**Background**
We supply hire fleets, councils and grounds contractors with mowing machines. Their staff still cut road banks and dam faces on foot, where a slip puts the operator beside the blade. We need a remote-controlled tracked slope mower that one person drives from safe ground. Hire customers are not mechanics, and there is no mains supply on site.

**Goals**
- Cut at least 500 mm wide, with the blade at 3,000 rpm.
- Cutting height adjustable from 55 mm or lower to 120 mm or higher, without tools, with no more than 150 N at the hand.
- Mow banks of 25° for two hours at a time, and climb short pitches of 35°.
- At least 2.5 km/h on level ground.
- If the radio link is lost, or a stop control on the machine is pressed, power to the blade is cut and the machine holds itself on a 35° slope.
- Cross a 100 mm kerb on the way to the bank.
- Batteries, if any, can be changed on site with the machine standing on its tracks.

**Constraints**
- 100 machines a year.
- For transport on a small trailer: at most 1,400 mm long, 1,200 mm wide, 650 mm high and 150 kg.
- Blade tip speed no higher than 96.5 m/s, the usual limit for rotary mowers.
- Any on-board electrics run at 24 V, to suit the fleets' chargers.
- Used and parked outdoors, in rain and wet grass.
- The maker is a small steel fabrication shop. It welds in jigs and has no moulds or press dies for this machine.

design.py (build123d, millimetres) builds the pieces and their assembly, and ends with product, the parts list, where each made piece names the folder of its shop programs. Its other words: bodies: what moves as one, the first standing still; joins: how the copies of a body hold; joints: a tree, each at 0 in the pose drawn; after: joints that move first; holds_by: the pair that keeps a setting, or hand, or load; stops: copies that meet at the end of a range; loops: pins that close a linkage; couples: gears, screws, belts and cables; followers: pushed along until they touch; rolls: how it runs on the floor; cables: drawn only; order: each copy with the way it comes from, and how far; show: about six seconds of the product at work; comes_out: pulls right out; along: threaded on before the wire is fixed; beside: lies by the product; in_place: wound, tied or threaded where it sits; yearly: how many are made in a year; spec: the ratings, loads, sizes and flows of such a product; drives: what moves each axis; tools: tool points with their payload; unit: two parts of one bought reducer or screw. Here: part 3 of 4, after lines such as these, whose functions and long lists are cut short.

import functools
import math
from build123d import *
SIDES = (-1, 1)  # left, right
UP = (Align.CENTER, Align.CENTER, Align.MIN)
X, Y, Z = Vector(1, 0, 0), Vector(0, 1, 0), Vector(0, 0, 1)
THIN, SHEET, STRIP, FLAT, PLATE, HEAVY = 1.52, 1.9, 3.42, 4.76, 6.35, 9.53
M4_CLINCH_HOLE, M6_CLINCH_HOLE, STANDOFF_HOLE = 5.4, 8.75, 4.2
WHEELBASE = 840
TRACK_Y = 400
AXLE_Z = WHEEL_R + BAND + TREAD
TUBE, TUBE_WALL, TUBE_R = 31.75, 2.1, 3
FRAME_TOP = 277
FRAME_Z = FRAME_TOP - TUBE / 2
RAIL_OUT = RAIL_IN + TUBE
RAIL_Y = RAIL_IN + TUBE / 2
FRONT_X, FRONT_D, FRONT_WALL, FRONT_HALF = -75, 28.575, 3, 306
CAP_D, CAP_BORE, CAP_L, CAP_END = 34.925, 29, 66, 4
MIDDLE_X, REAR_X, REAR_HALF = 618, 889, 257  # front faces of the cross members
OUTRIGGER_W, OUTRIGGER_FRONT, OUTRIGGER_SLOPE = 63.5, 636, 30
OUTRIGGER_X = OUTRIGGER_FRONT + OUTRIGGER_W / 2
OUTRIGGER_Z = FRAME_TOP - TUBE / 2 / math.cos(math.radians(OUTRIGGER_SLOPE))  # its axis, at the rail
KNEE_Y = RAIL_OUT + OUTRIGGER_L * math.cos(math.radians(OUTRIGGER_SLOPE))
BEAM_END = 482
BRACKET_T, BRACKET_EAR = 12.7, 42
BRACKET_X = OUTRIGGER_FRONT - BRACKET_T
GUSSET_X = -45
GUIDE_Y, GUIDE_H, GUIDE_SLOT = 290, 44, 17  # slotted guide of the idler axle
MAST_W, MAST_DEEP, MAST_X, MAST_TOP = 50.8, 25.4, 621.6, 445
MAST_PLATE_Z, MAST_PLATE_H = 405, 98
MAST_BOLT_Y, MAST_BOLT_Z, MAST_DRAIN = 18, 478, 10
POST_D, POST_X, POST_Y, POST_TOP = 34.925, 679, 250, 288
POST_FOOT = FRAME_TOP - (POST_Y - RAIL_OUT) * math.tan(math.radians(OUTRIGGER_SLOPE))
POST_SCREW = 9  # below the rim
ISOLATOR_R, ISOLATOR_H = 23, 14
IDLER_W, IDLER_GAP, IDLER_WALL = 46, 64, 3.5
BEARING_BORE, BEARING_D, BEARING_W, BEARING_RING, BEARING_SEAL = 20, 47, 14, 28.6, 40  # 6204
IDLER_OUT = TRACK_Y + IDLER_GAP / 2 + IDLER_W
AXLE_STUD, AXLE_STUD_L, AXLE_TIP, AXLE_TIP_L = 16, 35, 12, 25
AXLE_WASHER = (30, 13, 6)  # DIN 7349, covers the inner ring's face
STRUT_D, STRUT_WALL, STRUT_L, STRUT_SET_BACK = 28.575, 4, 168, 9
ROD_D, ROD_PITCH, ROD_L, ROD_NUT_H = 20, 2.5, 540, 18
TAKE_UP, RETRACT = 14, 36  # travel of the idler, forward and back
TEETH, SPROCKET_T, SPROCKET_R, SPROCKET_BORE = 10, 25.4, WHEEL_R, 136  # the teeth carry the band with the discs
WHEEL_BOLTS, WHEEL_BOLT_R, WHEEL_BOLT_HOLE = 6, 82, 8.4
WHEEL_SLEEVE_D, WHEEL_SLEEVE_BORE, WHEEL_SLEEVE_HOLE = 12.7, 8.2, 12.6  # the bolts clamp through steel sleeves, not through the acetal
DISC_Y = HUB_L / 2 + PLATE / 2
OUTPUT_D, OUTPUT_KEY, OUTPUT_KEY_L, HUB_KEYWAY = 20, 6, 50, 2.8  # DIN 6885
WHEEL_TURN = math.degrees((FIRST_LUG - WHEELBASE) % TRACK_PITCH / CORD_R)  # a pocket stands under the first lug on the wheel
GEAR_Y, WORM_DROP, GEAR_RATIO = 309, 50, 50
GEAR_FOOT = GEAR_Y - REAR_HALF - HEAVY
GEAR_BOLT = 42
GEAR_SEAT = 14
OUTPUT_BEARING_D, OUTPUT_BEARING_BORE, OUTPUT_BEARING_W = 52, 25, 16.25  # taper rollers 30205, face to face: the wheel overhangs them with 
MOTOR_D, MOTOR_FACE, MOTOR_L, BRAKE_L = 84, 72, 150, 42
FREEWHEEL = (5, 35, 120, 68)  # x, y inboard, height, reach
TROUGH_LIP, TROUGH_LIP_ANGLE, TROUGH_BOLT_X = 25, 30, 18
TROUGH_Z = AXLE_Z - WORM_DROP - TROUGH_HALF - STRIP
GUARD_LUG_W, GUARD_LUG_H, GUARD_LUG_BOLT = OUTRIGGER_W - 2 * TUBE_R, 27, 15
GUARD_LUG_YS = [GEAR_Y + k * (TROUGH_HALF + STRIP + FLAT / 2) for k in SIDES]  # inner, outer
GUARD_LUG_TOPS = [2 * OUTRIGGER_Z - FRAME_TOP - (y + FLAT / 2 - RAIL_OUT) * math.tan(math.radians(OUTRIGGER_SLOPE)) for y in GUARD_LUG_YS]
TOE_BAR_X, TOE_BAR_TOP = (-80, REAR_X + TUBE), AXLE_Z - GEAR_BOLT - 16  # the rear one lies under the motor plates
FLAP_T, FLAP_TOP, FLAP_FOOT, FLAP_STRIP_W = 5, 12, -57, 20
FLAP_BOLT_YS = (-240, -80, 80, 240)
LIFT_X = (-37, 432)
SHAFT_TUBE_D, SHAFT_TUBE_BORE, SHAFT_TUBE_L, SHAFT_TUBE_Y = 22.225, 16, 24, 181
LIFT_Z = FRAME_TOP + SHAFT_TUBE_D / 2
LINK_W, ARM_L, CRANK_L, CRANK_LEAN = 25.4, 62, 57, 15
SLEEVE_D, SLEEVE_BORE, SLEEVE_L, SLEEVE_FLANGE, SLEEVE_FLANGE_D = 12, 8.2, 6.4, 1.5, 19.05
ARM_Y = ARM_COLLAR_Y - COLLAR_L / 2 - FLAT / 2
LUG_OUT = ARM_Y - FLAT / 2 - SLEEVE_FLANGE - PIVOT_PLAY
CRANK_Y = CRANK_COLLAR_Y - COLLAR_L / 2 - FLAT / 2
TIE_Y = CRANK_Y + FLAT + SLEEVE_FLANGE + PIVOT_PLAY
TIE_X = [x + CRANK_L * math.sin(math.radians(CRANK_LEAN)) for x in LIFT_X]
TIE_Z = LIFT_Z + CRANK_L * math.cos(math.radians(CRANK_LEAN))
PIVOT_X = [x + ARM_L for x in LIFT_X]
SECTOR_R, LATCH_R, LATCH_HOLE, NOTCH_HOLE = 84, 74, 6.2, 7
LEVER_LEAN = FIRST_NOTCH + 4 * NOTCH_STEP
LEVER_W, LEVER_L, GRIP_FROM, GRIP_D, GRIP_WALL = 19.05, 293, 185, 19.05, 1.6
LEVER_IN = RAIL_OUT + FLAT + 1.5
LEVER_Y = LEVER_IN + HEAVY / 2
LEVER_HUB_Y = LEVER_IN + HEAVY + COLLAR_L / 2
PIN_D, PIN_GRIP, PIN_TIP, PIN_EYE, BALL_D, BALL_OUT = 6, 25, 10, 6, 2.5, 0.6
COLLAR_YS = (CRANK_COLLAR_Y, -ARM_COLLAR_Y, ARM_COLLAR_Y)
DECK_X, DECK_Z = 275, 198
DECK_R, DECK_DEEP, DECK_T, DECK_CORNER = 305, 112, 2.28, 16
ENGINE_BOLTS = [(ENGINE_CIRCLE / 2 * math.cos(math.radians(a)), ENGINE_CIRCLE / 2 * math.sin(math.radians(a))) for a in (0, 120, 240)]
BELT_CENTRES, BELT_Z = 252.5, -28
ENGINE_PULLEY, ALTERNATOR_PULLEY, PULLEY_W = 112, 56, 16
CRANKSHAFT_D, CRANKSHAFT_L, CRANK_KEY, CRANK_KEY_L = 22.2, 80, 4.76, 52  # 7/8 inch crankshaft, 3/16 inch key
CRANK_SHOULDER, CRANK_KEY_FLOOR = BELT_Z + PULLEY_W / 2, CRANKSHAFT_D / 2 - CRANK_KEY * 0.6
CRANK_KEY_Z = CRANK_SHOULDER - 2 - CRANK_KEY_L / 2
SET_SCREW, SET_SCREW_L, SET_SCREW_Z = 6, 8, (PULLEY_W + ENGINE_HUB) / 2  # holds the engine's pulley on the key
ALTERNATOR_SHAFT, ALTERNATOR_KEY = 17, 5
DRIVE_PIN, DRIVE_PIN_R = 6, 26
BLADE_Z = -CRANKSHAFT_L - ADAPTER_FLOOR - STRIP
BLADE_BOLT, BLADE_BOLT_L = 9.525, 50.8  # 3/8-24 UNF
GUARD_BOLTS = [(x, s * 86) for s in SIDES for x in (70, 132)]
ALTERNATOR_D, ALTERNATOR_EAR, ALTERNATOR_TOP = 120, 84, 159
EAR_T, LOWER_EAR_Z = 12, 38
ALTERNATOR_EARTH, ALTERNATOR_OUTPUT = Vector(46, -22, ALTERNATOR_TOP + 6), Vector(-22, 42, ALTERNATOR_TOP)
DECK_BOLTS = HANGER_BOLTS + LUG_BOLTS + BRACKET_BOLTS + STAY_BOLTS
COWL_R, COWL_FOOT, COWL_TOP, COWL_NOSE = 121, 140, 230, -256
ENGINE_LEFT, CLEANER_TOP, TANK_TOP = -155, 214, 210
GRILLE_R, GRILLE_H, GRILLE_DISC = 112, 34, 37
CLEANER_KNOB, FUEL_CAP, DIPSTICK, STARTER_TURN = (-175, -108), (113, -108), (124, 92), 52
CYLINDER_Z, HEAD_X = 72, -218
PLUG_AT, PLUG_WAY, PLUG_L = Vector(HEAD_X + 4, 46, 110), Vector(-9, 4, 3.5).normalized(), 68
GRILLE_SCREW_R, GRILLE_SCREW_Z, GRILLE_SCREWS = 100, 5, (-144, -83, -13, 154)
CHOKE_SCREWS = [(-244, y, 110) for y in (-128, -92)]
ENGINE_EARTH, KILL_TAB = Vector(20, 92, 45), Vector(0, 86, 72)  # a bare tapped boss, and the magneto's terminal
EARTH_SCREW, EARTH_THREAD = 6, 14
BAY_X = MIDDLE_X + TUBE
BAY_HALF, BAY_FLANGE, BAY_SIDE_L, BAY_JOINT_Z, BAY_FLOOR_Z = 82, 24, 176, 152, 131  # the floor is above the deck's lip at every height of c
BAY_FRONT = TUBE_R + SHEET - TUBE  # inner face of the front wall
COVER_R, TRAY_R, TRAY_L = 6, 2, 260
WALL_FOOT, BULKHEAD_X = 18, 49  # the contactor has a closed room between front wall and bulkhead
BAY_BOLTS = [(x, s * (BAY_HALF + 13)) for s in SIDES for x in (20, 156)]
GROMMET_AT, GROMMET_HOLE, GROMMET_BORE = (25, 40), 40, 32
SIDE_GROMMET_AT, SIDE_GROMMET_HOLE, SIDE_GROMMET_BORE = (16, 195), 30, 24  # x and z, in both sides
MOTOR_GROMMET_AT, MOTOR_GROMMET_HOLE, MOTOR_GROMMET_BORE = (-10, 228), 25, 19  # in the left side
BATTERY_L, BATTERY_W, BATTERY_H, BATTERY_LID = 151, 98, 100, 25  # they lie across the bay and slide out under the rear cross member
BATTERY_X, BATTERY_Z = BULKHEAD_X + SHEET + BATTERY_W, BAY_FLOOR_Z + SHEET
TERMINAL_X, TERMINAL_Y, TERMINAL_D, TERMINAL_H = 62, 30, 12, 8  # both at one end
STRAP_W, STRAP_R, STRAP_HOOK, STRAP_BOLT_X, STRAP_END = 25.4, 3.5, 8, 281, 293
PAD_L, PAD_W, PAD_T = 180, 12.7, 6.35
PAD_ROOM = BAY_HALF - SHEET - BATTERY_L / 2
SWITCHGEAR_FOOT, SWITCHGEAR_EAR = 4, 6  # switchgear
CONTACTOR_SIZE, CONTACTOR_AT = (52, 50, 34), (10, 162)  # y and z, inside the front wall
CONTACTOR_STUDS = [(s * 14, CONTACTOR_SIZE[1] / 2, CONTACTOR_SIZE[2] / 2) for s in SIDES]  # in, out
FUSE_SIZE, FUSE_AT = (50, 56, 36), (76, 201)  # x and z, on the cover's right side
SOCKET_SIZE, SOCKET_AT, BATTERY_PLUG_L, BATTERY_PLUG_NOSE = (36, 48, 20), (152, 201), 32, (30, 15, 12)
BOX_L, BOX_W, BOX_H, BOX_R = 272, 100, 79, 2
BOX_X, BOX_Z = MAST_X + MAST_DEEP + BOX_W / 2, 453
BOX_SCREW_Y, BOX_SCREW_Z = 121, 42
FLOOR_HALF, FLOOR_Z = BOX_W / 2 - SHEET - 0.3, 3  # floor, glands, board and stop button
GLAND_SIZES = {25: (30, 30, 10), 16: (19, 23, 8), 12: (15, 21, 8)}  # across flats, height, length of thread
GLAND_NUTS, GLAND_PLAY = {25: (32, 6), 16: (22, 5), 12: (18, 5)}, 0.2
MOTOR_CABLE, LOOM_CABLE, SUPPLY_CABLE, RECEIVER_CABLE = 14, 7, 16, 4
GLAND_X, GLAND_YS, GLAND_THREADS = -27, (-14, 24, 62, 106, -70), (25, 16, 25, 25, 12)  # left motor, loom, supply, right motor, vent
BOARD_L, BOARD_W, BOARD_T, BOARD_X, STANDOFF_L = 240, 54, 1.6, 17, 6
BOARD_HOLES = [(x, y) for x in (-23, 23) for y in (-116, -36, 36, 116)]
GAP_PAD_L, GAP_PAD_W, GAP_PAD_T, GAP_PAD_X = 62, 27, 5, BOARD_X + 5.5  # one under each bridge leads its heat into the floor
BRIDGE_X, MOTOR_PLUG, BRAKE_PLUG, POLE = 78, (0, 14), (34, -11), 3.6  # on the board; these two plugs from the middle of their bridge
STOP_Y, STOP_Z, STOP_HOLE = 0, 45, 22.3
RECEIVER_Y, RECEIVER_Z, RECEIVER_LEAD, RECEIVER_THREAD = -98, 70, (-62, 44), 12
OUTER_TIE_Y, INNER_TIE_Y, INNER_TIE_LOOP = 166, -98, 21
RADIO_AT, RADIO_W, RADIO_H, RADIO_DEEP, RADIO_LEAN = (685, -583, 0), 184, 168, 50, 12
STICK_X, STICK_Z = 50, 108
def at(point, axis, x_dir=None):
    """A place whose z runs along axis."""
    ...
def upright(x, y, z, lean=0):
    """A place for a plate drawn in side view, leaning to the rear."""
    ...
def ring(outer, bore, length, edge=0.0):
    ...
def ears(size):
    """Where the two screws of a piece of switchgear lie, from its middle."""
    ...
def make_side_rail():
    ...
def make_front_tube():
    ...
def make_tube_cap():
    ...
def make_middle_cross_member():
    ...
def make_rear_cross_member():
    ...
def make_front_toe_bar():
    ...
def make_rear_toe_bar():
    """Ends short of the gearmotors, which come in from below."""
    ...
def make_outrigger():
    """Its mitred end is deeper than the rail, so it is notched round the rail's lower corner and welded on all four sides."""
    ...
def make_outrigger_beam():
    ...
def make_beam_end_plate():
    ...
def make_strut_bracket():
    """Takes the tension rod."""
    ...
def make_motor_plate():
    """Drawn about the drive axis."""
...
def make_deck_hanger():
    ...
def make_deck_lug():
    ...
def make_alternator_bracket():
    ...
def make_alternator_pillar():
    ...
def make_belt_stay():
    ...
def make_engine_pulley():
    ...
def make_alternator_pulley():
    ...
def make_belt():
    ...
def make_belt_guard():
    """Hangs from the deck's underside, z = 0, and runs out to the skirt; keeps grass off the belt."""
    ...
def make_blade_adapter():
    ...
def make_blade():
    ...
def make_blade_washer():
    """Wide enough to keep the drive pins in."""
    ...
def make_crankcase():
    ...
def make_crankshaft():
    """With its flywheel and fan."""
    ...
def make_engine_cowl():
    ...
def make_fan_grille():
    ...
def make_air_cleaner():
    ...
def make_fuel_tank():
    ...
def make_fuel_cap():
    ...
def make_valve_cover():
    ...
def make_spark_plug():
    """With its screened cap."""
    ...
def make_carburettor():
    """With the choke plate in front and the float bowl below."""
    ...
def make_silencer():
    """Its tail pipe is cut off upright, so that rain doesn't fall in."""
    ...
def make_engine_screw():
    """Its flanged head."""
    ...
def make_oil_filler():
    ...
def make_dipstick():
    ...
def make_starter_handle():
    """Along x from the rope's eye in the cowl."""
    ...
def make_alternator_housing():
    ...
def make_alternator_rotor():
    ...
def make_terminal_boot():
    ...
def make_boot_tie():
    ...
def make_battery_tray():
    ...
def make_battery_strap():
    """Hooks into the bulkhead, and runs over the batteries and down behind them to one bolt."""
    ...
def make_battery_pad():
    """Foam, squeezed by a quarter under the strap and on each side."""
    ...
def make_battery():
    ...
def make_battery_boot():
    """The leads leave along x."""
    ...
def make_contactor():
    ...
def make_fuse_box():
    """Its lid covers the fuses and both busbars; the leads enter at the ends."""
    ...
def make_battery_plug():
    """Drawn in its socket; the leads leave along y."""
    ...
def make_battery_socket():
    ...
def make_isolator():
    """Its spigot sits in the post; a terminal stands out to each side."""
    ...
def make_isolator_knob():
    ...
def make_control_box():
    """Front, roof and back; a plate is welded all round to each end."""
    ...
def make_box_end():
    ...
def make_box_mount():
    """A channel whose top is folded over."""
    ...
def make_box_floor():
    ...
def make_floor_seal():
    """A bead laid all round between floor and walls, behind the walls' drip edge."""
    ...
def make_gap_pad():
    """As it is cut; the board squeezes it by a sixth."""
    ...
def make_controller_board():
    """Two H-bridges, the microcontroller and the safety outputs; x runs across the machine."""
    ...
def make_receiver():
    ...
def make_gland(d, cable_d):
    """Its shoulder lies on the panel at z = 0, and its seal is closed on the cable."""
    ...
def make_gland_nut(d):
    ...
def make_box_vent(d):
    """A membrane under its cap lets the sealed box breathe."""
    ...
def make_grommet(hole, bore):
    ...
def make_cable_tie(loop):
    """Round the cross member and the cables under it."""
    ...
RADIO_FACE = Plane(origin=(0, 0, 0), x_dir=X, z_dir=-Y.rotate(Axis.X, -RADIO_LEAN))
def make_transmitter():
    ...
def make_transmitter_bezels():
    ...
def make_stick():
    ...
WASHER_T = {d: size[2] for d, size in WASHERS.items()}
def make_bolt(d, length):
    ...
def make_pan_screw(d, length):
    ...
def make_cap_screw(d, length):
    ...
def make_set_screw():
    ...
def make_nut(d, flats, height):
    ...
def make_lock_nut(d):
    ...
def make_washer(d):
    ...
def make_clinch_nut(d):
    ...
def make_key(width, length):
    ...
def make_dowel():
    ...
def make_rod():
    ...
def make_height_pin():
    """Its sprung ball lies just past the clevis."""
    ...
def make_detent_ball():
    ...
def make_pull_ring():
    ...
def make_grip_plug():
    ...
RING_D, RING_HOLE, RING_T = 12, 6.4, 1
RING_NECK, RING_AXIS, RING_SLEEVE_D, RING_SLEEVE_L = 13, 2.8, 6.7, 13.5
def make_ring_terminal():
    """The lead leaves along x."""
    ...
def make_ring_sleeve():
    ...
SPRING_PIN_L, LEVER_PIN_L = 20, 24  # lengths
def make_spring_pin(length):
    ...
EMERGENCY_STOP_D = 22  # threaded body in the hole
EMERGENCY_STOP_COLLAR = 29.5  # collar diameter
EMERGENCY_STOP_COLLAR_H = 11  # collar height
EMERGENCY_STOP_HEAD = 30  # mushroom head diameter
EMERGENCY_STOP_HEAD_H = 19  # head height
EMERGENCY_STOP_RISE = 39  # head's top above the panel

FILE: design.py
EMERGENCY_STOP_TRAVEL = 5  # travel to the latch
EMERGENCY_STOP_PANEL = 2  # panel thickness that it is drawn for
EMERGENCY_STOP_MAX_PANEL = 5  # thickest panel
EMERGENCY_STOP_NUT = 29  # fixing ring diameter
EMERGENCY_STOP_NUT_H = 6  # fixing ring height
EMERGENCY_STOP_DEEP = 47  # depth behind the panel's front
EMERGENCY_STOP_BLOCK_W = 10  # width of one contact block
EMERGENCY_STOP_BLOCK_L = 38  # length of the contact blocks
EMERGENCY_STOP_BLOCKS = 2  # contact blocks side by side
EMERGENCY_STOP_SCREW = 5.5  # head of a terminal screw, turned from behind


def make_emergency_stop_body():
    with BuildPart() as body:
        Cylinder(EMERGENCY_STOP_COLLAR / 2, EMERGENCY_STOP_COLLAR_H, align=UP)
        fillet(body.edges().group_by(Axis.Z)[-1], 1.2)
        Cylinder(EMERGENCY_STOP_D / 2, EMERGENCY_STOP_MAX_PANEL + EMERGENCY_STOP_NUT_H + 2, rotation=(180, 0, 0), align=UP)
        with Locations((0, 0, EMERGENCY_STOP_COLLAR_H)):
            Cylinder(0.41 * EMERGENCY_STOP_D + 0.15, 2 * EMERGENCY_STOP_TRAVEL + 2, mode=Mode.SUBTRACT)  # the head's stem slides here
    return body.part


def make_emergency_stop_head():
    with BuildPart() as head:
        with Locations((0, 0, EMERGENCY_STOP_RISE - EMERGENCY_STOP_HEAD_H / 2)):
            Cylinder(EMERGENCY_STOP_HEAD / 2, EMERGENCY_STOP_HEAD_H)
        fillet(head.edges().group_by(Axis.Z)[-1], 0.5 * EMERGENCY_STOP_HEAD_H)
        fillet(head.edges().group_by(Axis.Z)[0], 1.5)
        with Locations((0, 0, EMERGENCY_STOP_COLLAR_H - 0.8)):
            Cylinder(0.41 * EMERGENCY_STOP_D, EMERGENCY_STOP_RISE - EMERGENCY_STOP_COLLAR_H - 2, align=UP)
        with BuildSketch(Plane.XY.offset(EMERGENCY_STOP_RISE)):  # arrows that show the way to turn
            for a in (0, 120, 240):
                SlotArc(CenterArc((0, 0), 0.19 * EMERGENCY_STOP_HEAD, a, 60), 0.035 * EMERGENCY_STOP_HEAD)
                with Locations(Location((0.19 * EMERGENCY_STOP_HEAD * math.cos(math.radians(a)), 0.19 * EMERGENCY_STOP_HEAD * math.sin(math.radians(a)), 0), (0, 0, a + 30))):
                    RegularPolygon(0.07 * EMERGENCY_STOP_HEAD, 3)
        extrude(amount=-0.7, mode=Mode.SUBTRACT)
    return head.part


def make_emergency_stop_nut():
    with BuildPart() as nut:
        with Locations((0, 0, -EMERGENCY_STOP_PANEL - EMERGENCY_STOP_NUT_H / 2)):
            Cylinder(EMERGENCY_STOP_NUT / 2, EMERGENCY_STOP_NUT_H)
            with PolarLocations(EMERGENCY_STOP_NUT / 2, 12):
                Cylinder(0.05 * EMERGENCY_STOP_NUT, EMERGENCY_STOP_NUT_H, mode=Mode.SUBTRACT)
            Cylinder(EMERGENCY_STOP_D / 2, EMERGENCY_STOP_NUT_H, mode=Mode.SUBTRACT)
    return nut.part


def make_emergency_stop_contacts():
    top = -EMERGENCY_STOP_MAX_PANEL - EMERGENCY_STOP_NUT_H - 2
    with BuildPart() as contacts:
        with Locations((0, 0, top - 3)):
            Box(EMERGENCY_STOP_COLLAR, EMERGENCY_STOP_COLLAR, 6)  # coupling on the body's end
        fillet(contacts.edges().filter_by(Axis.Z), 2)
        with Locations((0, 0, (top - 6 - EMERGENCY_STOP_DEEP) / 2)):
            with GridLocations(EMERGENCY_STOP_BLOCK_W, 0, EMERGENCY_STOP_BLOCKS, 1):
                Box(EMERGENCY_STOP_BLOCK_W - 0.3, EMERGENCY_STOP_BLOCK_L, EMERGENCY_STOP_DEEP + top - 6)
        with GridLocations(EMERGENCY_STOP_BLOCK_W, EMERGENCY_STOP_BLOCK_L, EMERGENCY_STOP_BLOCKS, 2):
            with Locations((0, 0, 8 - EMERGENCY_STOP_DEEP)):
                Box(4.5, 12, 4.5, mode=Mode.SUBTRACT)  # the wire goes in at the block's end
        with GridLocations(EMERGENCY_STOP_BLOCK_W, EMERGENCY_STOP_BLOCK_L - 10, EMERGENCY_STOP_BLOCKS, 2):
            with Locations((0, 0, -EMERGENCY_STOP_DEEP)):
                Cylinder(EMERGENCY_STOP_SCREW / 2 + 0.5, 6, mode=Mode.SUBTRACT)
            with Locations((0, 0, 2.2 - EMERGENCY_STOP_DEEP)):
                Cylinder(EMERGENCY_STOP_SCREW / 2, 2.4)  # terminal screw, sunk
            with Locations((0, 0, 1 - EMERGENCY_STOP_DEEP)):
                Box(EMERGENCY_STOP_SCREW, 1, 1.6, mode=Mode.SUBTRACT)
    return contacts.part


# Places that several pieces share
FLIP = Rot(180, 0, 0)
DECK = Pos(DECK_X, 0, DECK_Z)
ALTERNATOR = DECK * Pos(BELT_CENTRES, 0, 0)
BLADE = DECK * Location((0, 0, BLADE_Z), (0, 0, 90))
EARTHS = [DECK * at(ENGINE_EARTH, Y), ALTERNATOR * Pos(ALTERNATOR_EARTH) * Rot(0, 0, -75)]
BAY = Pos(BAY_X, 0, 0)
BATTERIES = [BAY * Location((BATTERY_X + k * BATTERY_W / 2, 0, BATTERY_Z), (0, 0, 90)) for k in SIDES]  # terminals to the right
CONTACTOR = BAY * at((BAY_FRONT, *CONTACTOR_AT), X)
FUSE_BOX, SOCKET = (BAY * at((x, BAY_HALF, z), Y, Z) for x, z in (FUSE_AT, SOCKET_AT))
CONTACTOR_SCREWS = [CONTACTOR * Pos(ear, 0, 0) for ear in ears(CONTACTOR_SIZE)]
COVER_SCREWS = [unit * Pos(ear, 0, 0) for unit, size in ((FUSE_BOX, FUSE_SIZE), (SOCKET, SOCKET_SIZE)) for ear in ears(size)]
# Terminals: z along the stud, x along its lead. The batteries' are +, -, + and -, from the front
POSTS = [BATTERIES[n // 2] * Location((TERMINAL_X, -SIDES[n % 2] * TERMINAL_Y, BATTERY_H), (0, 0, turn)) for n, turn in enumerate((180, -90, 90, -90))]
CONTACTOR_POSTS = [CONTACTOR * at(stud, Y, Z) for stud in CONTACTOR_STUDS]
ISOLATOR_POSTS = [at((POST_X + k * ISOLATOR_R, POST_Y, POST_TOP + ISOLATOR_H / 2), k * X, -Z) for k in SIDES]
BOX = Pos(BOX_X, 0, BOX_Z)
FLOOR = BOX * Pos(0, 0, FLOOR_Z)
GLANDS = [FLOOR * Location((GLAND_X, y, 0), (0, 0, 30)) * FLIP for y in GLAND_YS] + [BOX * at((BOX_W / 2, *RECEIVER_LEAD), X)]
BEHIND_SHEET = Pos(0, 0, -SHEET) * FLIP
STOP = BOX * at((BOX_W / 2, STOP_Y, STOP_Z), X, Z)
RADIO = Pos(*RADIO_AT)
LEVER = upright(LIFT_X[0], 0, LIFT_Z, LEVER_LEAN)  # z runs to the left
LATCH = at((LEVER * Pos(0, LATCH_R, -LEVER_IN - HEAVY)).position, Y, -X)
IDLERS = [at((0, s * TRACK_Y + k * IDLER_GAP / 2, AXLE_Z), k * Y) for s in SIDES for k in (-s, s)]  # inner, outer
IDLER_BEARINGS = [wheel * Pos(0, 0, z) for wheel in IDLERS for z in (0, IDLER_W - BEARING_W)]
WHEELS = [Location((WHEELBASE, s * TRACK_Y, AXLE_Z), (0, WHEEL_TURN, 0)) * at((0, 0, 0), s * Y, -s * X) for s in SIDES]  # z outboard, y up
WHEEL_BOLT_PLACES = [wheel * place for wheel in WHEELS for place in PolarLocations(WHEEL_BOLT_R, WHEEL_BOLTS, 90).local_locations]
SPROCKETS = [wheel * Pos(0, 0, k * (PLATE + SPROCKET_T) / 2) for wheel in WHEELS for k in SIDES]
SPROCKET_HOLES = [sprocket * place * Pos(0, 0, -SPROCKET_T / 2) for sprocket in SPROCKETS for place in PolarLocations(WHEEL_BOLT_R, WHEEL_BOLTS, 90).local_locations]
GEARS = [wheel * Pos(0, 0, GEAR_Y - TRACK_Y) for wheel in WHEELS]
WORMS = [at((WHEELBASE, s * GEAR_Y, AXLE_Z - WORM_DROP), -X, -Y) for s in SIDES]  # z forward, y up
GUARD_LUGS = [at((OUTRIGGER_X, s * y, top), s * k * Y, -s * k * X) for s in SIDES for k, y, top in zip(SIDES, GUARD_LUG_YS, GUARD_LUG_TOPS)]  # z away from the motor, y up
TROUGH_BOLTS = [lug * Pos(k * TROUGH_BOLT_X, -GUARD_LUG_BOLT, FLAT / 2) for lug in GUARD_LUGS for k in SIDES]
FLAPS = [at((x + k * TUBE / 2, 0, TOE_BAR_TOP - TUBE / 2), k * X, k * Y) for k, x in zip(SIDES, TOE_BAR_X)]  # front, rear; z away from the machine, y up
FLAP_BOLT_PLACES = [flap * Pos(y, 0, 0) for flap in FLAPS for y in FLAP_BOLT_YS]
PIVOTS = [at((x, s * (LUG_OUT + SLEEVE_FLANGE), LIFT_Z), s * Y) for x in PIVOT_X for s in SIDES] + [at((x, CRANK_Y + FLAT / 2 + SLEEVE_FLANGE, TIE_Z), Y) for x in TIE_X]
COLLARS = [upright(x, y, LIFT_Z) for x in LIFT_X for y in COLLAR_YS]
LEVER_HUB = upright(LIFT_X[0], LEVER_HUB_Y, LIFT_Z)
BOX_SCREWS = [BOX * at((k * BOX_W / 2, s * BOX_SCREW_Y, BOX_SCREW_Z), k * X) for k in SIDES for s in SIDES]
ACROSS = Rot(90, 0, 0) * Rot(0, 0, 90)  # a pin through a collar, its slot toward the load
KEY = Rot(0, 90, 0)  # a key along z, its back toward +x

if __name__ == "__main__":
    rail, cap, outrigger, beam, end_plate = make_side_rail(), make_tube_cap(), make_outrigger(), make_outrigger_beam(), make_beam_end_plate()
    strut_bracket, motor_plate, gusset, guide, shaft_tube = make_strut_bracket(), make_motor_plate(), make_idler_gusset(), make_axle_guide(), make_shaft_tube()
    track, idler, tyre, axle, spacer = make_track(), make_idler_wheel(), make_idler_tyre(), make_idler_axle(), make_bearing_spacer()
    eye, strut, rod, rod_nut = make_tension_eye(), make_tension_tube(), make_rod(), make_nut(ROD_D, 30, ROD_NUT_H)
    inner_ring, outer_ring = ring(BEARING_RING, BEARING_BORE, BEARING_W), make_bearing_outer_ring()
    disc, sprocket, hub_plate, hub = make_guide_disc(), make_sprocket(), make_hub_plate(), make_wheel_hub()
    wheel_sleeve, motor_guard, guard_lug = ring(WHEEL_SLEEVE_D, WHEEL_SLEEVE_BORE, SPROCKET_T, 0.3), make_motor_guard(), make_guard_lug()
    output, stator, armature, brake = make_output_shaft(), make_motor_stator(), make_motor_armature(), make_motor_brake()
    bush, collar, arm, crank, sleeve, lug = make_shaft_bush(), make_shaft_collar(), make_lift_arm(), make_lift_crank(), make_pivot_sleeve(), make_deck_lug()
    engine_screw, boot = make_engine_screw(), make_battery_boot()
    battery, pad, tie, spring_pin = make_battery(), make_battery_pad(), make_cable_tie(MOTOR_CABLE), make_spring_pin(SPRING_PIN_L)
    assembly = Compound(children=[
        *[Location((FRONT_X, s * RAIL_Y, FRAME_Z), (0, 0, -90)) * rail for s in SIDES],  # Side rail
        Pos(FRONT_X, 0, FRAME_Z) * make_front_tube(),  # Front tube-1
        *[at((FRONT_X, s * (FRONT_HALF + CAP_END), FRAME_Z), -s * Y) * cap for s in SIDES],  # Tube cap
        Pos(MIDDLE_X + TUBE / 2, 0, FRAME_Z) * make_middle_cross_member(),  # Middle cross member-1
        Pos(REAR_X + TUBE / 2, 0, FRAME_Z) * make_rear_cross_member(),  # Rear cross member-1
        *[Location((OUTRIGGER_X, s * RAIL_OUT, OUTRIGGER_Z), (0, 0, 90 - 90 * s)) * Rot(-OUTRIGGER_SLOPE, 0, 0) * outrigger for s in SIDES],  # Outrigger
        *[Location((OUTRIGGER_X, s * KNEE_Y, AXLE_Z), (0, 0, 90 - 90 * s)) * beam for s in SIDES],  # Outrigger beam
        *[upright(OUTRIGGER_X, s * (BEAM_END + FLAT / 2), AXLE_Z) * end_plate for s in SIDES],  # Beam end plate
        *[at((BRACKET_X + BRACKET_T / 2, s * TRACK_Y, AXLE_Z), s * X, s * Y) * strut_bracket for s in SIDES],  # Strut bracket
        *[upright(WHEELBASE, s * (REAR_HALF + HEAVY / 2), AXLE_Z) * motor_plate for s in SIDES],  # Motor plate
        *[at((REAR_X + TUBE / 2, s * REAR_HALF, FRAME_TOP - TUBE), s * X, s * Y) * make_motor_gusset() for s in SIDES],  # Motor gusset
        *[place * guard_lug for place in GUARD_LUGS],  # Guard lug
        Pos(TOE_BAR_X[0], 0, TOE_BAR_TOP - TUBE / 2) * make_front_toe_bar(),  # Front toe bar-1
        Pos(TOE_BAR_X[1], 0, TOE_BAR_TOP - TUBE / 2) * make_rear_toe_bar(),  # Rear toe bar-1
        *[at((GUSSET_X, s * RAIL_OUT, FRAME_TOP - TUBE), s * X, s * Y) * gusset for s in SIDES],  # Idler gusset
        *[upright(0, s * (GUIDE_Y + HEAVY / 2), AXLE_Z) * guide for s in SIDES],  # Axle guide
        *[at((x, s * SHAFT_TUBE_Y, LIFT_Z), s * Y) * shaft_tube for x in LIFT_X for s in SIDES],  # Shaft tube
        upright(LIFT_X[0], RAIL_OUT + FLAT / 2, LIFT_Z) * make_sector(),  # Sector-1
        at((MAST_X + MAST_DEEP / 2, 0, FRAME_TOP), -X, -Y) * make_mast(),  # Mast-1
        at((MAST_X - FLAT / 2, 0, MAST_PLATE_Z), X) * make_mast_plate(),  # Mast plate-1
        Pos(POST_X, POST_Y, POST_FOOT) * make_isolator_post(),  # Isolator post-1
        BAY * Pos(0, 0, BAY_JOINT_Z) * make_battery_cover(),  # Battery cover-1
        BAY * Pos(BAY_FRONT, 0, BAY_FLOOR_Z) * make_bay_front_wall(),  # Bay front wall-1
        BAY * at((BULKHEAD_X + SHEET / 2, 0, BATTERY_Z), X) * make_bay_bulkhead(),  # Bay bulkhead-1

        *[Pos(0, s * TRACK_Y, AXLE_Z) * track for s in SIDES],  # Track
        *[place * idler for place in IDLERS],  # Idler wheel
        *[place * tyre for place in IDLERS],  # Idler tyre
        *[place * outer_ring for place in IDLER_BEARINGS],  # Idler bearing outer ring
        *[place * inner_ring for place in IDLER_BEARINGS],  # Idler bearing inner ring
        *[place * Pos(0, 0, BEARING_W) * spacer for place in IDLERS],  # Bearing spacer

        *[at((0, s * (GUIDE_Y + HEAVY), AXLE_Z), s * Y) * axle for s in SIDES],  # Idler axle
        *[at((0, s * GUIDE_Y, AXLE_Z), -s * Y) * make_washer(AXLE_STUD) for s in SIDES],  # Guide washer
        *[at((0, s * (GUIDE_Y - WASHER_T[AXLE_STUD]), AXLE_Z), -s * Y) * make_lock_nut(AXLE_STUD) for s in SIDES],  # Guide nut
        *[at((0, s * IDLER_OUT, AXLE_Z), s * Y) * ring(*AXLE_WASHER) for s in SIDES],  # Axle washer
        *[at((0, s * (IDLER_OUT + AXLE_WASHER[2]), AXLE_Z), s * Y) * make_lock_nut(AXLE_TIP) for s in SIDES],  # Axle nut
        *[upright(0, s * TRACK_Y, AXLE_Z) * eye for s in SIDES],  # Tension eye
        *[upright(0, s * TRACK_Y, AXLE_Z) * strut for s in SIDES],  # Tension tube
        *[at((OUTRIGGER_FRONT - 0.7, s * TRACK_Y, AXLE_Z), X) * rod for s in SIDES],  # Tension rod
        *[at((BRACKET_X, s * TRACK_Y, AXLE_Z), -X) * rod_nut for s in SIDES],  # Rod lock nut
        *[at((STRUT_L + k * ROD_NUT_H, s * TRACK_Y, AXLE_Z), X) * Rot(0, 0, 25 * k) * rod_nut for s in SIDES for k in (0, 1)],  # Tension nut

        *[wheel * Pos(0, 0, k * DISC_Y) * disc for wheel in WHEELS for k in SIDES],  # Guide disc
        *[place * sprocket for place in SPROCKETS],  # Sprocket
        *[place * wheel_sleeve for place in SPROCKET_HOLES],  # Sprocket sleeve
        *[wheel * hub_plate for wheel in WHEELS],  # Hub plate
        *[wheel * hub for wheel in WHEELS],  # Wheel hub
        *[place * Pos(0, 0, DISC_Y + PLATE / 2) * make_bolt(8, 80) for place in WHEEL_BOLT_PLACES],  # Wheel bolt
        *[place * Pos(0, 0, -DISC_Y - PLATE / 2) * FLIP * make_lock_nut(8) for place in WHEEL_BOLT_PLACES],  # Wheel nut
        *[wheel * Pos(OUTPUT_D / 2 - 3.5, 0, 0) * KEY * make_key(OUTPUT_KEY, OUTPUT_KEY_L) for wheel in WHEELS],  # Wheel key
        *[wheel * Pos(0, 0, DISC_Y + PLATE / 2) * make_hub_washer() for wheel in WHEELS],  # Hub washer
        *[wheel * Pos(0, 0, DISC_Y + 1.5 * PLATE) * make_bolt(8, 25) for wheel in WHEELS],  # Hub bolt

        Pos(WHEELBASE, -GEAR_Y, AXLE_Z) * make_left_gearbox_case(),  # Left gearbox case-1
        Pos(WHEELBASE, GEAR_Y, AXLE_Z) * make_right_gearbox_case(),  # Right gearbox case-1
        *[gear * output for gear in GEARS],  # Output shaft
        *[gear * Pos(0, 0, z) * ring(OUTPUT_BEARING_D, OUTPUT_BEARING_BORE, OUTPUT_BEARING_W) for gear in GEARS for z in (-GEAR_SEAT - OUTPUT_BEARING_W, GEAR_SEAT)],  # Output bearing
        *[gear * Pos(0, 0, 36) * make_output_seal() for gear in GEARS],  # Output seal
        *[worm * Pos(0, 0, MOTOR_FACE) * stator for worm in WORMS],  # Motor stator
        *[worm * armature for worm in WORMS],  # Motor armature
        *[worm * Pos(0, 0, z) * ring(28, 12, 8) for worm in WORMS for z in (-50.1, MOTOR_FACE + MOTOR_L - 10)],  # Armature bearing
        *[worm * Pos(0, 0, MOTOR_FACE + MOTOR_L) * brake for worm in WORMS],  # Motor brake
        *[Pos(WHEELBASE + FREEWHEEL[0], s * (GEAR_Y - FREEWHEEL[1]), AXLE_Z) * make_freewheel_lever() for s in SIDES],  # Freewheel lever
        *[at((WHEELBASE + FREEWHEEL[0] + FREEWHEEL[3], s * (GEAR_Y - FREEWHEEL[1]), AXLE_Z + FREEWHEEL[2]), X) * make_freewheel_knob() for s in SIDES],  # Freewheel knob
        *[at((WHEELBASE + i * GEAR_BOLT, s * REAR_HALF, AXLE_Z + k * GEAR_BOLT), -s * Y) * make_bolt(8, 25) for s in SIDES for i in SIDES for k in SIDES],  # Gearbox bolt
        *[Location((OUTRIGGER_X, s * GEAR_Y, TROUGH_Z), (0, 0, 90 - 90 * s)) * motor_guard for s in SIDES],  # Motor guard
        *[place * Pos(0, 0, -FLAT - STRIP) * FLIP * make_clinch_nut(6) for place in TROUGH_BOLTS],  # Motor guard clinch nut
        *[place * make_bolt(6, 12) for place in TROUGH_BOLTS],  # Motor guard bolt
        *[place * make_stone_flap() for place in FLAPS],  # Stone flap
        *[place * Pos(0, 0, FLAP_T) * make_flap_strip() for place in FLAPS],  # Flap strip
        *[place * Pos(0, 0, FLAP_T + STRIP) * make_bolt(6, 50) for place in FLAP_BOLT_PLACES],  # Flap bolt
        *[place * Pos(0, 0, -TUBE) * FLIP * make_lock_nut(6) for place in FLAP_BOLT_PLACES],  # Flap nut

        *[at((x, s * SHAFT_TUBE_Y, LIFT_Z), s * Y) * bush for x in LIFT_X for s in SIDES],  # Shaft bush
        Pos(LIFT_X[0], 0, LIFT_Z) * make_front_lift_shaft(),  # Front lift shaft-1
        Pos(LIFT_X[1], 0, LIFT_Z) * make_rear_lift_shaft(),  # Rear lift shaft-1
        *[place * collar for place in COLLARS],  # Shaft collar
        *[place * ACROSS * Pos(0, 0, SPRING_PIN_L / 2) * spring_pin for place in COLLARS],  # Spring pin
        LEVER_HUB * make_lever_hub(),  # Lever hub-1
        LEVER_HUB * ACROSS * Pos(0, 0, LEVER_PIN_L / 2) * make_spring_pin(LEVER_PIN_L),  # Lever pin-1
        *[upright(x, s * ARM_Y, LIFT_Z, 90) * arm for x in LIFT_X for s in SIDES],  # Lift arm
        *[upright(x, CRANK_Y, LIFT_Z, CRANK_LEAN) * crank for x in LIFT_X],  # Lift crank
        upright(TIE_X[0], TIE_Y, TIE_Z, 90) * make_tie_bar(),  # Tie bar-1
        *[place * sleeve for place in PIVOTS],  # Pivot sleeve
        *[place * Pos(0, 0, SLEEVE_L) * make_washer(8) for place in PIVOTS],  # Pivot washer
        *[place * Pos(0, 0, SLEEVE_L + WASHER_T[8]) * make_bolt(8, 25) for place in PIVOTS],  # Pivot bolt
        *[place * Pos(0, 0, -SLEEVE_FLANGE - FLAT) * FLIP * make_lock_nut(8) for place in PIVOTS],  # Pivot nut
        LEVER * Pos(0, 0, -LEVER_Y) * make_height_lever(),  # Height lever-1
        LEVER * at((0, GRIP_FROM, -LEVER_Y), Y) * make_lever_grip(),  # Lever grip-1
        LEVER * at((0, LEVER_L, -LEVER_Y), Y) * make_grip_plug(),  # Grip plug-1
        LEVER * Pos(0, 0, -LEVER_IN) * make_lever_clevis(),  # Lever clevis-1
        LATCH * make_height_pin(),  # Height pin-1
        LATCH * Pos((PIN_D - BALL_D) / 2 + BALL_OUT, 0, -PIN_GRIP - BALL_D / 2) * make_detent_ball(),  # Detent ball-1
        LATCH * Pos(0, 0, PIN_EYE) * make_pull_ring(),  # Pull ring-1

        DECK * make_deck(),  # Deck-1
        Pos(PIVOT_X[0], 0, DECK_Z) * make_deck_hanger(),  # Deck hanger-1
        *[Location((PIVOT_X[1], s * LUG_OUT, DECK_Z), (0, 0, 90 - 90 * s)) * lug for s in SIDES],  # Deck lug
        ALTERNATOR * make_alternator_bracket(),  # Alternator bracket-1
        ALTERNATOR * Pos(0, -ALTERNATOR_EAR, ALTERNATOR_TOP - EAR_T) * make_alternator_pillar(),  # Alternator pillar-1
        ALTERNATOR * Pos(0, ALTERNATOR_EAR, 0) * make_belt_stay(),  # Belt stay-1
        *[DECK * Pos(x, y, FLAT) * make_bolt(8, 20) for x, y in DECK_BOLTS],  # Deck bolt
        *[DECK * Pos(x, y, -DECK_T) * FLIP * make_lock_nut(8) for x, y in DECK_BOLTS],  # Deck nut
        DECK * make_crankcase(),  # Engine crankcase-1
        DECK * make_crankshaft(),  # Engine crankshaft-1
        DECK * make_engine_cowl(),  # Engine cowl-1
        DECK * Pos(0, 0, COWL_TOP) * make_fan_grille(),  # Fan grille-1
        DECK * make_air_cleaner(),  # Air cleaner-1
        DECK * make_fuel_tank(),  # Fuel tank-1
        DECK * Pos(*FUEL_CAP, TANK_TOP + 4) * make_fuel_cap(),  # Fuel cap-1
        DECK * Pos(HEAD_X, 0, CYLINDER_Z) * make_valve_cover(),  # Valve cover-1
        DECK * Pos(PLUG_AT) * make_spark_plug(),  # Spark plug-1
        DECK * make_carburettor(),  # Carburettor-1
        DECK * make_silencer(),  # Silencer-1
        DECK * make_oil_filler(),  # Oil filler-1
        DECK * Pos(*DIPSTICK, 200) * make_dipstick(),  # Dipstick-1
        DECK * Rot(0, 0, STARTER_TURN) * Pos(GRILLE_R, 0, COWL_TOP + 13) * make_starter_handle(),  # Starter handle-1
        *[DECK * Rot(0, 0, angle) * Pos(GRILLE_SCREW_R, 0, COWL_TOP + GRILLE_SCREW_Z) * engine_screw for angle in GRILLE_SCREWS],  # Grille screw
        *[DECK * at(place, -X) * engine_screw for place in CHOKE_SCREWS],  # Choke screw
        *[DECK * Pos(x, y, -DECK_T) * FLIP * make_bolt(8, 20) for x, y in ENGINE_BOLTS],  # Engine bolt
        ALTERNATOR * make_alternator_housing(),  # Alternator housing-1
        ALTERNATOR * make_alternator_rotor(),  # Alternator rotor-1
        ALTERNATOR * Pos(ALTERNATOR_OUTPUT) * make_terminal_boot(),  # Terminal boot-1
        ALTERNATOR * Pos(ALTERNATOR_OUTPUT) * make_boot_tie(),  # Boot tie-1
        *[place * make_ring_terminal() for place in EARTHS],  # Earth terminal
        *[place * make_ring_sleeve() for place in EARTHS],  # Earth terminal sleeve
        *[place * Pos(0, 0, RING_T) * make_bolt(EARTH_SCREW, 12) for place in EARTHS],  # Earth screw
        ALTERNATOR * Pos(0, -ALTERNATOR_EAR, ALTERNATOR_TOP) * make_washer(10),  # Pillar washer-1
        ALTERNATOR * Pos(0, -ALTERNATOR_EAR, ALTERNATOR_TOP + WASHER_T[10]) * make_bolt(10, 30),  # Pillar bolt-1
        ALTERNATOR * Pos(0, ALTERNATOR_EAR, LOWER_EAR_Z + EAR_T) * make_bolt(8, 30),  # Stay bolt-1
        ALTERNATOR * Pos(0, ALTERNATOR_EAR, LOWER_EAR_Z - FLAT) * FLIP * make_washer(8),  # Stay washer-1
        ALTERNATOR * Pos(0, ALTERNATOR_EAR, LOWER_EAR_Z - FLAT - WASHER_T[8]) * FLIP * make_lock_nut(8),  # Stay nut-1
        DECK * Pos(0, 0, BELT_Z) * FLIP * make_engine_pulley(),  # Engine pulley-1
        DECK * Pos(CRANK_KEY_FLOOR, 0, CRANK_KEY_Z) * KEY * make_key(CRANK_KEY, CRANK_KEY_L),  # Crankshaft key-1
        DECK * at((CRANK_KEY_FLOOR + CRANK_KEY + SET_SCREW_L, 0, BELT_Z - SET_SCREW_Z), X) * make_set_screw(),  # Pulley set screw-1
        ALTERNATOR * Pos(0, 0, BELT_Z) * make_alternator_pulley(),  # Alternator pulley-1
        ALTERNATOR * Pos(ALTERNATOR_SHAFT / 2 - 3, 0, BELT_Z + 2) * KEY * make_key(ALTERNATOR_KEY, 12),  # Alternator key-1
        ALTERNATOR * Pos(0, 0, BELT_Z - PULLEY_W / 2) * FLIP * make_washer(12),  # Pulley washer-1
        ALTERNATOR * Pos(0, 0, BELT_Z - PULLEY_W / 2 - WASHER_T[12]) * FLIP * make_lock_nut(12),  # Pulley nut-1
        DECK * Pos(0, 0, BELT_Z) * make_belt(),  # V-belt-1
        DECK * Pos(0, 0, -DECK_T) * make_belt_guard(),  # Belt guard-1
        *[DECK * Pos(x, y, 0) * make_bolt(6, 16) for x, y in GUARD_BOLTS],  # Guard bolt
        *[DECK * Pos(x, y, -DECK_T - THIN) * FLIP * make_lock_nut(6) for x, y in GUARD_BOLTS],  # Guard nut
        DECK * Pos(0, 0, BLADE_Z + STRIP) * make_blade_adapter(),  # Blade adapter-1
        *[BLADE * Pos(k * DRIVE_PIN_R, 0, 0.4) * make_dowel() for k in SIDES],  # Drive pin
        BLADE * make_blade(),  # Blade-1
        BLADE * FLIP * make_blade_washer(),  # Blade washer-1
        BLADE * Pos(0, 0, -FLAT) * FLIP * make_bolt(BLADE_BOLT, BLADE_BOLT_L),  # Blade bolt-1

        BAY * Pos(0, 0, BAY_FLOOR_Z) * make_battery_tray(),  # Battery tray-1
        *[BAY * Pos(x, y, BAY_JOINT_Z + SHEET) * make_bolt(6, 16) for x, y in BAY_BOLTS],  # Tray bolt
        *[BAY * Pos(x, y, BAY_JOINT_Z - SHEET) * FLIP * make_lock_nut(6) for x, y in BAY_BOLTS],  # Tray nut
        *[place * battery for place in BATTERIES],  # Battery
        *[post * boot for post in POSTS],  # Battery boot
        BAY * Pos(BATTERY_X, 0, BATTERY_Z + BATTERY_H + PAD_ROOM) * pad,  # Battery pad-1
        *[BAY * at((BATTERY_X, s * (BAY_HALF - SHEET), BATTERY_Z + TRAY_R + PAD_W / 2), s * Y) * pad for s in SIDES],  # Battery pad
        BAY * Pos(0, 0, BATTERY_Z) * make_battery_strap(),  # Battery strap-1
        BAY * Pos(STRAP_BOLT_X, 0, BATTERY_Z + STRIP) * make_bolt(6, 10),  # Strap bolt-1
        BAY * Pos(STRAP_BOLT_X, 0, BAY_FLOOR_Z) * FLIP * make_clinch_nut(6),  # Strap clinch nut-1
        CONTACTOR * make_contactor(),  # Contactor-1
        *[place * BEHIND_SHEET * make_pan_screw(4, 12) for place in CONTACTOR_SCREWS],  # Switchgear screw
        *[place * Pos(0, 0, SWITCHGEAR_FOOT) * make_lock_nut(4) for place in CONTACTOR_SCREWS],  # Switchgear nut
        *[post * boot for post in CONTACTOR_POSTS + ISOLATOR_POSTS],  # Stud boot
        FUSE_BOX * make_fuse_box(),  # Fuse box-1
        SOCKET * make_battery_socket(),  # Battery socket-1
        SOCKET * make_battery_plug(),  # Battery plug-1
        *[place * Pos(0, 0, SWITCHGEAR_FOOT) * make_pan_screw(4, 8) for place in COVER_SCREWS],  # Cover screw
        *[place * BEHIND_SHEET * make_clinch_nut(4) for place in COVER_SCREWS],  # Cover clinch nut
        BAY * Pos(*GROMMET_AT, FRAME_TOP + SHEET) * make_grommet(GROMMET_HOLE, GROMMET_BORE),  # Cover grommet-1
        *[BAY * at((SIDE_GROMMET_AT[0], s * BAY_HALF, SIDE_GROMMET_AT[1]), s * Y) * make_grommet(SIDE_GROMMET_HOLE, SIDE_GROMMET_BORE) for s in SIDES],  # Side grommet
        BAY * at((MOTOR_GROMMET_AT[0], -BAY_HALF, MOTOR_GROMMET_AT[1]), -Y) * make_grommet(MOTOR_GROMMET_HOLE, MOTOR_GROMMET_BORE),  # Motor cable grommet-1
        Pos(POST_X, POST_Y, POST_TOP) * make_isolator(),  # Battery isolator-1
        Pos(POST_X, POST_Y, POST_TOP + 22) * make_isolator_knob(),  # Isolator knob-1
        at((POST_X, POST_Y + POST_D / 2, POST_TOP - POST_SCREW), Y) * make_pan_screw(5, 10),  # Isolator screw-1
        *[upright(MIDDLE_X + TUBE / 2, s * OUTER_TIE_Y, FRAME_Z) * tie for s in SIDES],  # Cable tie
        upright(MIDDLE_X + TUBE / 2, INNER_TIE_Y, FRAME_Z) * make_cable_tie(INNER_TIE_LOOP),  # Inner cable tie-1

        BOX * make_control_box(),  # Control box-1
        *[BOX * upright(0, s * (BOX_L - SHEET) / 2, 0) * make_box_end() for s in SIDES],  # Box end
        Pos(MAST_X, 0, MAST_BOLT_Z) * make_box_mount(),  # Box mount-1
        *[at((MAST_X + STRIP, s * MAST_BOLT_Y, MAST_BOLT_Z), X) * make_clinch_nut(6) for s in SIDES],  # Mount clinch nut
        *[at((MAST_X - FLAT, s * MAST_BOLT_Y, MAST_BOLT_Z), -X) * make_cap_screw(6, 16) for s in SIDES],  # Mast bolt
        FLOOR * make_box_floor(),  # Box floor-1
        FLOOR * make_floor_seal(),  # Floor seal-1
        *[place * Pos(0, 0, FLOOR_HALF - SHEET - BOX_W / 2) * FLIP * make_clinch_nut(4) for place in BOX_SCREWS],  # Floor clinch nut
        *[place * make_pan_screw(4, 8) for place in BOX_SCREWS],  # Box screw
        *[FLOOR * Pos(BOARD_X + x, y, 0) * ring(STANDOFF_HOLE, 3, STANDOFF_L) for x, y in BOARD_HOLES],  # Board standoff
        *[FLOOR * Pos(GAP_PAD_X, s * BRIDGE_X, SHEET) * make_gap_pad() for s in SIDES],  # Thermal pad
        FLOOR * Location((BOARD_X, 0, STANDOFF_L), (0, 0, 90)) * make_controller_board(),  # Controller board-1
        *[FLOOR * Pos(BOARD_X + x, y, STANDOFF_L + BOARD_T) * make_pan_screw(3, 6) for x, y in BOARD_HOLES],  # Board screw
        *[GLANDS[k] * make_gland(GLAND_THREADS[k], MOTOR_CABLE) for k in (0, 3)],  # Cable gland
        GLANDS[1] * make_gland(GLAND_THREADS[1], LOOM_CABLE),  # Loom gland-1
        GLANDS[2] * make_gland(GLAND_THREADS[2], SUPPLY_CABLE),  # Supply gland-1
        GLANDS[4] * make_box_vent(GLAND_THREADS[4]),  # Box vent-1
        GLANDS[5] * make_gland(RECEIVER_THREAD, RECEIVER_CABLE),  # Receiver gland-1
        *[GLANDS[k] * BEHIND_SHEET * make_gland_nut(GLAND_THREADS[k]) for k in (0, 2, 3)],  # Gland nut
        GLANDS[1] * BEHIND_SHEET * make_gland_nut(GLAND_THREADS[1]),  # Loom gland nut-1
        *[GLANDS[k] * BEHIND_SHEET * make_gland_nut(RECEIVER_THREAD) for k in (4, 5)],  # Small gland nut
        STOP * make_emergency_stop_body(),  # Emergency stop body-1
        STOP * make_emergency_stop_head(),  # Emergency stop head-1
        STOP * Pos(0, 0, EMERGENCY_STOP_PANEL - SHEET) * make_emergency_stop_nut(),  # Emergency stop ring-1
        STOP * make_emergency_stop_contacts(),  # Emergency stop contacts-1
        BOX * at((BOX_W / 2, RECEIVER_Y, RECEIVER_Z), X) * make_receiver(),  # Radio receiver-1

        RADIO * make_transmitter(),  # Transmitter case-1
        RADIO * make_transmitter_bezels(),  # Transmitter bezels-1
        *[RADIO * RADIO_FACE.location * Pos(s * STICK_X, STICK_Z, 0) * make_stick() for s in SIDES],  # Transmitter stick
    ])

ORANGE, ZINC, BLACK, ALUMINIUM = "#ff9408 paint", "zinc steel", "#1c1c1e plastic", "aluminium"
S235, DC01, FREE_CUTTING, C45, WEAR_STEEL = "mild steel S235", "steel DC01", "free-cutting steel 11SMnPb30", "steel C45", "wear steel 450 HB"
ALLOY_STEEL = "alloy steel 42CrMo4"
AL5052, AL6061, ACETAL = "aluminium 5052-H32", "aluminium 6061-T6", "acetal (POM)"
GEARMOTOR = "wheelchair gear motor 24 V 450 W, 2 N m at 2150 rpm, 2850 rpm free, worm reducer 50:1 with taper roller bearings 30205 on its output, spring brake 3 N m, brushes suppressed"
ENGINE = "vertical-shaft petrol engine, four-stroke mower motor 190 cc, 3.4 kW, 10.8 N m at 3000 rpm, recoil start"
GENERATOR = "alternator 28 V 35 A with regulator"
IDLER = "trolley wheel 272 x 46, bore 20, 150 kg: nylon centre, grey rubber tyre, two ball bearings 6204-2RS moulded in"
TRANSMITTER = "six-channel radio transmitter 2.4 GHz"
ISOLATOR = "battery isolator switch 24 V 100 A"
STOP_BUTTON = "emergency stop button 22 mm, 30 mm head, twist release, 2 NC, IP65"
BATTERY_CONNECTOR = "two-pole battery connector 120 A, keyed, plug and flanged socket"
DETENT_PIN = "quick-release pin 6 x 25 with sprung ball, ring and chain, stainless"
RING_TERMINAL = "crimp ring terminal M6, yellow, 4-6 mm2"
NAMES = ("left", "right")


def made(material, finish, *names, **more):
    return {name: {"folder": name.lower().replace(" ", "_"), "material": material, "finish": finish, **more} for name in names}


def bought(name, material, finish, grams, **more):
    return {"bought": name, "material": material, "finish": finish, "grams": grams, **more}


def standard(name, *pieces):
    return {piece: {"bought": name} for piece in pieces}


def thread(male, d, pitch, start, end):
    return {"male": male, "d": d, "pitch": pitch, "from": list(start), "to": list(end)}


def gland(d, cables, grams):
    return bought(f"cable gland M{d} x 1.5 with sealing ring, tightened; cable {cables} mm, nylon, IP68", "PA6", BLACK, grams,
                  threads=[thread(True, d, 1.5, (0, 0, 0), (0, 0, -GLAND_SIZES[d][2]))])


def gland_nut(d, grams):
    return bought(f"gland locknut M{d} x 1.5, nylon", "PA6", BLACK, grams, threads=[thread(False, d, 1.5, (0, 0, 0), (0, 0, GLAND_NUTS[d][1]))])


def gearbox_threads(side):
    return [thread(False, 8, 1.25, (i * GEAR_BOLT, -side * GEAR_FOOT, k * GEAR_BOLT), (i * GEAR_BOLT, side * (18 - GEAR_FOOT), k * GEAR_BOLT)) for i in SIDES for k in SIDES]


def copies(name, last, first=1):
    return [f"{name}-{k}" for k in range(first, last + 1)]


def of_side(k, **each):
    return [copy for name, count in each.items() for copy in copies(name.replace("_", " "), (k + 1) * count, k * count + 1)]


def put(names, way=Z, travel=60, **more):
    return {"put": names.split(", ") if isinstance(names, str) else names, "from": way, "travel": travel, **more}


def along(name, *path):
    return {"put": [name], "path": list(path)}


def group(name, *steps):
    return {"group": name, "steps": list(steps)}


def hinge(name, on, moves, point, axis, **more):
    return {"name": name, "type": "hinge", "on": on, "moves": moves, "at": point, "axis": axis, **more}


def frame_steps(k):
    out, n = SIDES[k] * Y, k + 1
    return [put(f"Tube cap-{n}", out, 90), put(f"Outrigger-{n}", out), put(f"Outrigger beam-{n}", out), put(f"Beam end plate-{n}", out), put(f"Strut bracket-{n}", -X),
            put(f"Motor plate-{n}", out, 260), put(f"Motor gusset-{n}", -Z), put(of_side(k, Guard_lug=2), -Z), put(f"Idler gusset-{n}", -Z), put(f"Axle guide-{n}", out),
            put(f"Shaft tube-{n}, Shaft tube-{n + 2}")]


def gearmotor(k):
    return [f"{NAMES[k].capitalize()} gearbox case-1"] + of_side(k, Output_shaft=1, Output_bearing=2, Output_seal=1, Motor_stator=1, Motor_armature=1, Armature_bearing=2,
                                                                 Motor_brake=1, Freewheel_lever=1, Freewheel_knob=1)


def idler_pieces(n):
    return of_side(n, Idler_wheel=1, Idler_tyre=1, Idler_bearing_outer_ring=2, Idler_bearing_inner_ring=2, Bearing_spacer=1)


def running_gear(k):
    """Axle, idlers, strut and rod go into the slot's front end as one; then the rod is screwed into its bracket."""
    out, n = SIDES[k] * Y, k + 1
    return [
        put(gearmotor(k), -Z, 300), put(of_side(k, Gearbox_bolt=4), -out, 30), put(f"Wheel key-{n}", -SIDES[k] * X.rotate(Axis.Y, WHEEL_TURN), 20),
        group(f"{NAMES[k]} motor guard", {"put": [f"Motor guard-{n}"]}, *[put(of_side(2 * k + i, Motor_guard_clinch_nut=2), -SIDES[i] * out, 10) for i in (0, 1)]),
        put(f"@{NAMES[k]} motor guard", -Z, 160), *[put(of_side(2 * k + i, Motor_guard_bolt=2), SIDES[i] * out, 20) for i in (0, 1)],
        *[group(f"sprocket {m}", {"put": [f"Sprocket-{m}"]}, put(of_side(m - 1, Sprocket_sleeve=WHEEL_BOLTS), out, 30)) for m in (2 * n - 1, 2 * n)],
        group(f"{NAMES[k]} drive wheel", {"put": [f"Wheel hub-{n}"]}, put(f"Hub plate-{n}", out), put(f"@sprocket {2 * n - 1}", -out), put(f"@sprocket {2 * n}", out),
              put(f"Guide disc-{2 * n - 1}", -out), put(f"Guide disc-{2 * n}", out), put(of_side(k, Wheel_bolt=WHEEL_BOLTS), out, 100), put(of_side(k, Wheel_nut=WHEEL_BOLTS), -out, 30)),
        put(f"@{NAMES[k]} drive wheel", out, 150), put(f"Hub washer-{n}", out), put(f"Hub bolt-{n}", out),
        group(f"{NAMES[k]} rod", {"put": [f"Tension rod-{n}"]}, put(f"Rod lock nut-{n}", X, 40), put(f"Tension nut-{2 * n}", -X, 150), put(f"Tension nut-{2 * n - 1}", -X, 150)),
        group(f"{NAMES[k]} strut", {"put": [f"Tension eye-{n}"]}, put(f"Tension tube-{n}", X)),
        group(f"{NAMES[k]} idlers", {"put": [f"Idler axle-{n}"]}, put(idler_pieces(2 * k), out, 200), put(f"@{NAMES[k]} strut", out, 200), put(idler_pieces(2 * k + 1), out, 100),
              put(f"Axle washer-{n}", out), put(f"Axle nut-{n}", out), put(f"@{NAMES[k]} rod", X, 100)),
        along(f"@{NAMES[k]} idlers", (0.5 - TAKE_UP) * X, 250 * out), put(f"Guide washer-{n}", -out, 40), put(f"Guide nut-{n}", -out, 40),
    ]


def lift_body(k):
    return of_side(k, Shaft_collar=3, Spring_pin=3, Lift_arm=2, Lift_crank=1) + [f"Pivot {piece}-{5 + k}" for piece in ("sleeve", "washer", "bolt", "nut")]


def cable(d, finish, *points):
    """Through points (place, direction) on the frame, or (place, direction, body)."""
    return {"d": d, "finish": finish, "through": [[body[0] if body else "frame", Vector(place), Vector(way).normalized()] for place, way, *body in points]}


def on_deck(x, y, z, way):
    return DECK.position + (x, y, z), way, "deck"


def on_board(x, y):
    return FLOOR.position + (BOARD_X - y, x, STANDOFF_L + BOARD_T)


def in_gland(k, x=0, y=0):
    return GLANDS[k].position + (x, y, GLAND_SIZES[GLAND_THREADS[k]][2])


def arch(start, plug, rise=20):
    """From a gland up, over in a half circle and down into a plug on the board."""
    half = (plug - start) / 2
    up = min(half.length, 34) * Z
    turns = [(math.cos(k * math.pi / 4), math.sin(k * math.pi / 4)) for k in range(5)]
    return [(start, Z), *[(start + rise * Z + half * (1 - c) + up * s, half * s + up * c) for c, s in turns], (plug, -Z)]


def down_mast(k):
    """From gland k down behind the mast and through the cover's grommet."""
    x, y = ((-3, -8), (11, -3), (-1, 7.5))[k]
    return [(in_gland(k), -Z), (in_gland(k) - 42 * Z, -Z), *[(BAY.position + (GROMMET_AT[0] + x, GROMMET_AT[1] + y, FRAME_TOP + z), -Z) for z in (8, -4)]]


def in_tie(s, x, way):
    """In the outer tie under one end of the middle cross member."""
    return (MIDDLE_X + x, s * OUTER_TIE_Y, FRAME_TOP - TUBE - MOTOR_CABLE / 2), way


def in_side(s, x, z, way):
    """In the grommet in one side of the cover."""
    return BAY.position + (SIDE_GROMMET_AT[0] + x, s * BAY_HALF, SIDE_GROMMET_AT[1] + z), way


def from_post(post):
    """Out of a terminal's boot."""
    return (post * Pos(TERMINAL_D / 2, 0, TERMINAL_H / 2)).position, post.x_axis.direction


def from_earth(k):
    return (EARTHS[k] * Pos(RING_NECK + RING_SLEEVE_L, 0, RING_AXIS)).position, EARTHS[k].x_axis.direction, "deck"


def into_fuse_box(end, out, up):
    return FUSE_BOX.position + (end * FUSE_SIZE[1] / 2, out, up), -end * X


def at_connector(x, pole):
    return SOCKET.position + (x, SOCKET_SIZE[2] / 2, pole * 8), -X

def motor_cables(k):
    """The left one crosses the bay; the right one runs down beside it."""
    s, n = SIDES[k], 3 * k
    entry = Vector(WHEELBASE - MOTOR_FACE - MOTOR_L - BRAKE_L / 2, s * GEAR_Y, AXLE_Z - WORM_DROP + 50)
    way = ([*down_mast(0), ((655, -14, 221), (-0.5, -1, -0.15)), (BAY.position + (MOTOR_GROMMET_AT[0], -BAY_HALF, MOTOR_GROMMET_AT[1] + 1.4), (0, -1, 0.3))],
           [(in_gland(3), -Z), (in_gland(3) - 42 * Z, -Z), ((692, 98, 330), -Z), ((672, 102, 252), (-0.8, 0.4, -0.9))])[k]
    return [cable(MOTOR_CABLE, SHEATH, *way, in_tie(s, 24, s * Y), (entry + (10, -s * 55, 64), (-0.4, s, -0.3)), (entry, -Z)),
            *[cable(5, core, *arch(in_gland(n, 1.5, pole * 2.6), on_board(s * BRIDGE_X + MOTOR_PLUG[0] + pole * POLE, MOTOR_PLUG[1]))) for pole, core in zip(SIDES, (RED, SHEATH))],
            cable(3.5, SHEATH, *arch(in_gland(n, -3.5), on_board(s * BRIDGE_X + BRAKE_PLUG[0], BRAKE_PLUG[1]), 24))]


def alternator_loop(x, z):
    """Down past the mast in a loop that follows the deck, and into the bay."""
    return [on_deck(BELT_CENTRES + 70 + z, -80 - x, 120, (0, -0.3, -1)), ((602 + z, -100 - x, 220), (0.15, -0.3, -1)), ((636, -124 - x, 182 + z), X), in_side(-1, x, z, Y)]


SHEATH, RED = "black rubber", "red rubber"
